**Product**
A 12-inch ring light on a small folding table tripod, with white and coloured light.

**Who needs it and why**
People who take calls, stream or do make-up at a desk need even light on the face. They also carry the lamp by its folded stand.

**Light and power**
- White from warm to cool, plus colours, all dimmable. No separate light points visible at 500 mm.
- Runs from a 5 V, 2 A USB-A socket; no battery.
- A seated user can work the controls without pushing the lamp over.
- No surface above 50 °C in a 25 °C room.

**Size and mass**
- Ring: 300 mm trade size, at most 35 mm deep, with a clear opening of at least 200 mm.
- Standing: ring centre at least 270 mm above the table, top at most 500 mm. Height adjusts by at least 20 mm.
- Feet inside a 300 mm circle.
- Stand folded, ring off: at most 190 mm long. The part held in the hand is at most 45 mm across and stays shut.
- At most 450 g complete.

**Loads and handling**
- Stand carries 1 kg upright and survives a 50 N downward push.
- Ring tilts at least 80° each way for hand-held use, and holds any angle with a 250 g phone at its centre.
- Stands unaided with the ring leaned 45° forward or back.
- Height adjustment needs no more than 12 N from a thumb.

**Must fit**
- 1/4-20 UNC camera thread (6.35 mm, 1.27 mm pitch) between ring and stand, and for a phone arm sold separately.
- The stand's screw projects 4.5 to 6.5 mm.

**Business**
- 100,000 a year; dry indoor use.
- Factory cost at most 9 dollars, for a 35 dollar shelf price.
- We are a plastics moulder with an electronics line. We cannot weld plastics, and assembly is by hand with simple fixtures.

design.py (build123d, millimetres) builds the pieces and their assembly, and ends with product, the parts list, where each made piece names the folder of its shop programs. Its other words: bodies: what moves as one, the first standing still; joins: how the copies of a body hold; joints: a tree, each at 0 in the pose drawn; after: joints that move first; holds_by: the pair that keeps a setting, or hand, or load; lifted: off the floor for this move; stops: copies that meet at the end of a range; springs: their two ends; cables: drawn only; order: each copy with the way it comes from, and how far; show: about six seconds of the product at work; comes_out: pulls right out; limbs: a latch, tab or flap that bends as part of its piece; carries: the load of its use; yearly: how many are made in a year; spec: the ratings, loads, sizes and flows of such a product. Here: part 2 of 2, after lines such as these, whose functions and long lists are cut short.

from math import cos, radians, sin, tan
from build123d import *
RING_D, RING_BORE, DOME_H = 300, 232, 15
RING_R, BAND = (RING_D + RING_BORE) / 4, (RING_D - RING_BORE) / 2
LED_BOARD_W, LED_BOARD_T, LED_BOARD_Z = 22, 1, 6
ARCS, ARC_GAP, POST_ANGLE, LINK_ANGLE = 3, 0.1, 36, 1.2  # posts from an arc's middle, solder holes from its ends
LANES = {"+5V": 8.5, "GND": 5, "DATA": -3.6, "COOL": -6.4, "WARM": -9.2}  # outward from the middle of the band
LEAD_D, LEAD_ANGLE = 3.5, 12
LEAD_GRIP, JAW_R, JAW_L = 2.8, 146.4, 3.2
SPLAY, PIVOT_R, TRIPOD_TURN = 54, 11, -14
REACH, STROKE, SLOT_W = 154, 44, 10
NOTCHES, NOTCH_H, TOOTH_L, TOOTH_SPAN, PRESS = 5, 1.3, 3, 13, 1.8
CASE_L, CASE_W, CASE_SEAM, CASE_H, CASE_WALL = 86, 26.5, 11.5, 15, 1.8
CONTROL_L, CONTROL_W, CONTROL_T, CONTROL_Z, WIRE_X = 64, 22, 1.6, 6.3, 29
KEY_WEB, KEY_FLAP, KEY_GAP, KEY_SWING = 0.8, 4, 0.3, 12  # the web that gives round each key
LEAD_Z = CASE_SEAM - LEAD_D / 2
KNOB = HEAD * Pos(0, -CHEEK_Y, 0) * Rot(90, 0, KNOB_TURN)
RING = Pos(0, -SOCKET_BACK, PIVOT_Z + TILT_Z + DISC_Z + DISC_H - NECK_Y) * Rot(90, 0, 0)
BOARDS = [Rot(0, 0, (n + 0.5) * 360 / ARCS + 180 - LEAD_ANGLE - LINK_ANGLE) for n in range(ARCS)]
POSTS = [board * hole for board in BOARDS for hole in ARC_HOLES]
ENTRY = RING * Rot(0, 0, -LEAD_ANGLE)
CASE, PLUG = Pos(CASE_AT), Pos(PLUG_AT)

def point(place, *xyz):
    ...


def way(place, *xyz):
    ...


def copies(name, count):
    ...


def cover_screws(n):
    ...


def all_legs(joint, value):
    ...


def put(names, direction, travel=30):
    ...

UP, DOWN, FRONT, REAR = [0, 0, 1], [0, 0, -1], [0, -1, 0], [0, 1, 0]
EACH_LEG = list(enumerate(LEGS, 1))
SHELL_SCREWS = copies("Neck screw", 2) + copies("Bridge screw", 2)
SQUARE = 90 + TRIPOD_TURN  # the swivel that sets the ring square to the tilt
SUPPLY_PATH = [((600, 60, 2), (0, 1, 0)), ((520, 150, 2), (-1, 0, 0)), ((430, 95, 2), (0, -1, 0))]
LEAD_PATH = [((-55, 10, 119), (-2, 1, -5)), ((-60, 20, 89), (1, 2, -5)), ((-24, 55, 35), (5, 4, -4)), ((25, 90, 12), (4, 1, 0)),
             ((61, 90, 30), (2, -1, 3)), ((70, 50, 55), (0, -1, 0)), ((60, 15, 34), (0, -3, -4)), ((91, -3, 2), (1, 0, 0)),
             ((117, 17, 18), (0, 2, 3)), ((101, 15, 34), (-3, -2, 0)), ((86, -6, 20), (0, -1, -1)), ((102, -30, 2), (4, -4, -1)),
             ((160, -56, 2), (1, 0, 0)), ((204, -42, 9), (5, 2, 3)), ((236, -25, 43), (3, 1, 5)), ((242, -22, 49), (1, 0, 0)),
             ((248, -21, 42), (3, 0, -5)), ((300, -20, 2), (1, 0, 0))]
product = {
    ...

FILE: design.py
    "cables": [  # PVC jackets; the cores that fan out to their solder holes are not drawn
        {"d": LEAD_D, "finish": "black rubber", "through": [  # five cores: plus, ground, warm, cool, data
            ["ring", point(ENTRY, 0, -RING_R, LED_BOARD_T - LED_BOARD_Z + 1), way(ENTRY, 0, -1, 0.5)],
            ["ring", point(ENTRY, 0, JAW_L - JAW_R, -LEAD_D / 2), way(ENTRY, 0, -1, 0)],
            ["ring", point(ENTRY, 0, -RING_D / 2, -LEAD_D / 2), way(ENTRY, 0, -1, 0)],
            *[["hub", at, heading] for at, heading in LEAD_PATH],
            ["hub", point(CASE, -CASE_L / 2, 0, LEAD_Z), [1, 0, 0]], ["hub", point(CASE, -WIRE_X, 0, LEAD_Z), [1, 0, 0]]]},
        {"d": LEAD_D, "finish": "black rubber", "through": [  # two cores: plus, ground
            ["hub", point(CASE, WIRE_X, 0, LEAD_Z), [1, 0, 0]], ["hub", point(CASE, CASE_L / 2, 0, LEAD_Z), [1, 0, 0]],
            *[["hub", at, heading] for at, heading in SUPPLY_PATH], ["hub", point(PLUG, -11, 0, 4), [1, 0, 0]]]},
        *[{"d": 1, "finish": "white plastic", "through": [  # wire links from arc to arc
            ["ring", point(RING * board * Rot(0, 0, 180 / ARCS + turn), 0, RING_R + lane, LED_BOARD_T - LED_BOARD_Z), heading]
            for turn, heading in ((-LINK_ANGLE, FRONT), (LINK_ANGLE, REAR))]} for board in BOARDS[:-1] for lane in LANES.values()],
    ],
    "order": [
        {"put": ["Hub-1"]},
        *[step for n, leg in EACH_LEG for step in (
            {"group": f"leg {n}", "steps": [
                {"put": [f"Lower leg-{n}"]}, put(f"Foot pad-{n}", way(leg, *DOWN)), put(f"Button spring-{n}", way(leg, *UP)),
                put(f"Lock button-{n}", way(leg, *UP)), put(f"Upper leg-{n}", way(leg, *UP)),
                put(f"Leg cover-{n}", way(leg, *DOWN)), put(cover_screws(n), way(leg, *DOWN)), put(f"Leg pin-{n}", way(leg, 0, 1, 0))]},
            put(f"@leg {n}", DOWN))],
        put("Hub cap-1", DOWN), put(copies("Cap screw", 3), DOWN), put("Tilt nut-1", way(KNOB, *DOWN)),
        # The stud is not pushed in: it stands in the head's mould
        {"group": "head", "steps": [{"put": ["Stud-1"]}, put("Head-1", DOWN), put("Friction washer-1", way(KNOB, *UP)),
                                    put("Friction washer-2", way(KNOB, *DOWN))]}, put("@head", UP),
        {"group": "knob", "steps": [{"put": ["Wing knob-1"]}, put("Tilt bolt-1", way(KNOB, *UP), 40)]}, put("@knob", way(KNOB, *UP)),
        {"group": "disc", "steps": [{"put": ["Lock disc-1"]}, put("Disc insert-1", DOWN)]}, put("@disc", UP),
        # Leads and links are soldered to the boards on the bench, and go in with them; the inserts are pressed in hot
        {"group": "ring", "steps": [
            {"put": ["Rear shell-1"]}, put("Socket insert-1", DOWN), put("Socket insert-2", UP),
            put([*copies("LED board", ARCS), "Strain relief-1"], FRONT), put(copies("Board screw", len(POSTS)), FRONT),
            put("Diffuser-1", FRONT), put(SHELL_SCREWS, REAR)]},
        put("@ring", UP),
        {"group": "controller", "steps": [{"put": ["Case base-1"]}, put(["Control board-1", "Strain relief-2", "Strain relief-3"], UP),
                                          put("Key pad-1", UP), put("Case lid-1", UP)]},
        put("@controller", UP), put(["USB plug-1", "USB plug shell-1"], UP),
    ],
    "show": [
        {"move": {"key 1": KEY_SWING}, "seconds": 0.1},
        {"move": {"key 1": 0}, "seconds": 0.1},
        {"light": True, "seconds": 0.7},
        {"move": {"swivel": SQUARE, "knob": 180}, "seconds": 0.7},
        {"move": {"lock": SQUARE}, "seconds": 0.3},
        {"move": {"tilt": 30}, "seconds": 0.7},
        {"move": {"tilt": 0}, "seconds": 0.6},
        {"move": {"swivel": 0, "lock": 0, "knob": 0}, "seconds": 0.6},
        {"move": all_legs("press", PRESS), "seconds": 0.2},
        {"move": {**all_legs("slide", STROKE), **all_legs("fold", SPLAY)}, "seconds": 1.1},
        {"move": {**all_legs("slide", 0), **all_legs("fold", 0)}, "seconds": 1.1},
        {"move": all_legs("press", 0), "seconds": 0.2},
    ],
    "carries": [{"on": ["Lock disc-1"], "newtons": 10}],
    # Rated for 1 kg; the 50 N is a hand that presses on the head
    "spec": {"volts": 5, "watts": 10, "mates": [["Stud-1", "1/4-20"], ["Socket insert-2", "1/4-20"]],
             "loads": [{"joint": "tilt", "newton_metres": 1.2}, {"on": "Lock disc-1", "newtons": 50, "way": DOWN}]},
}
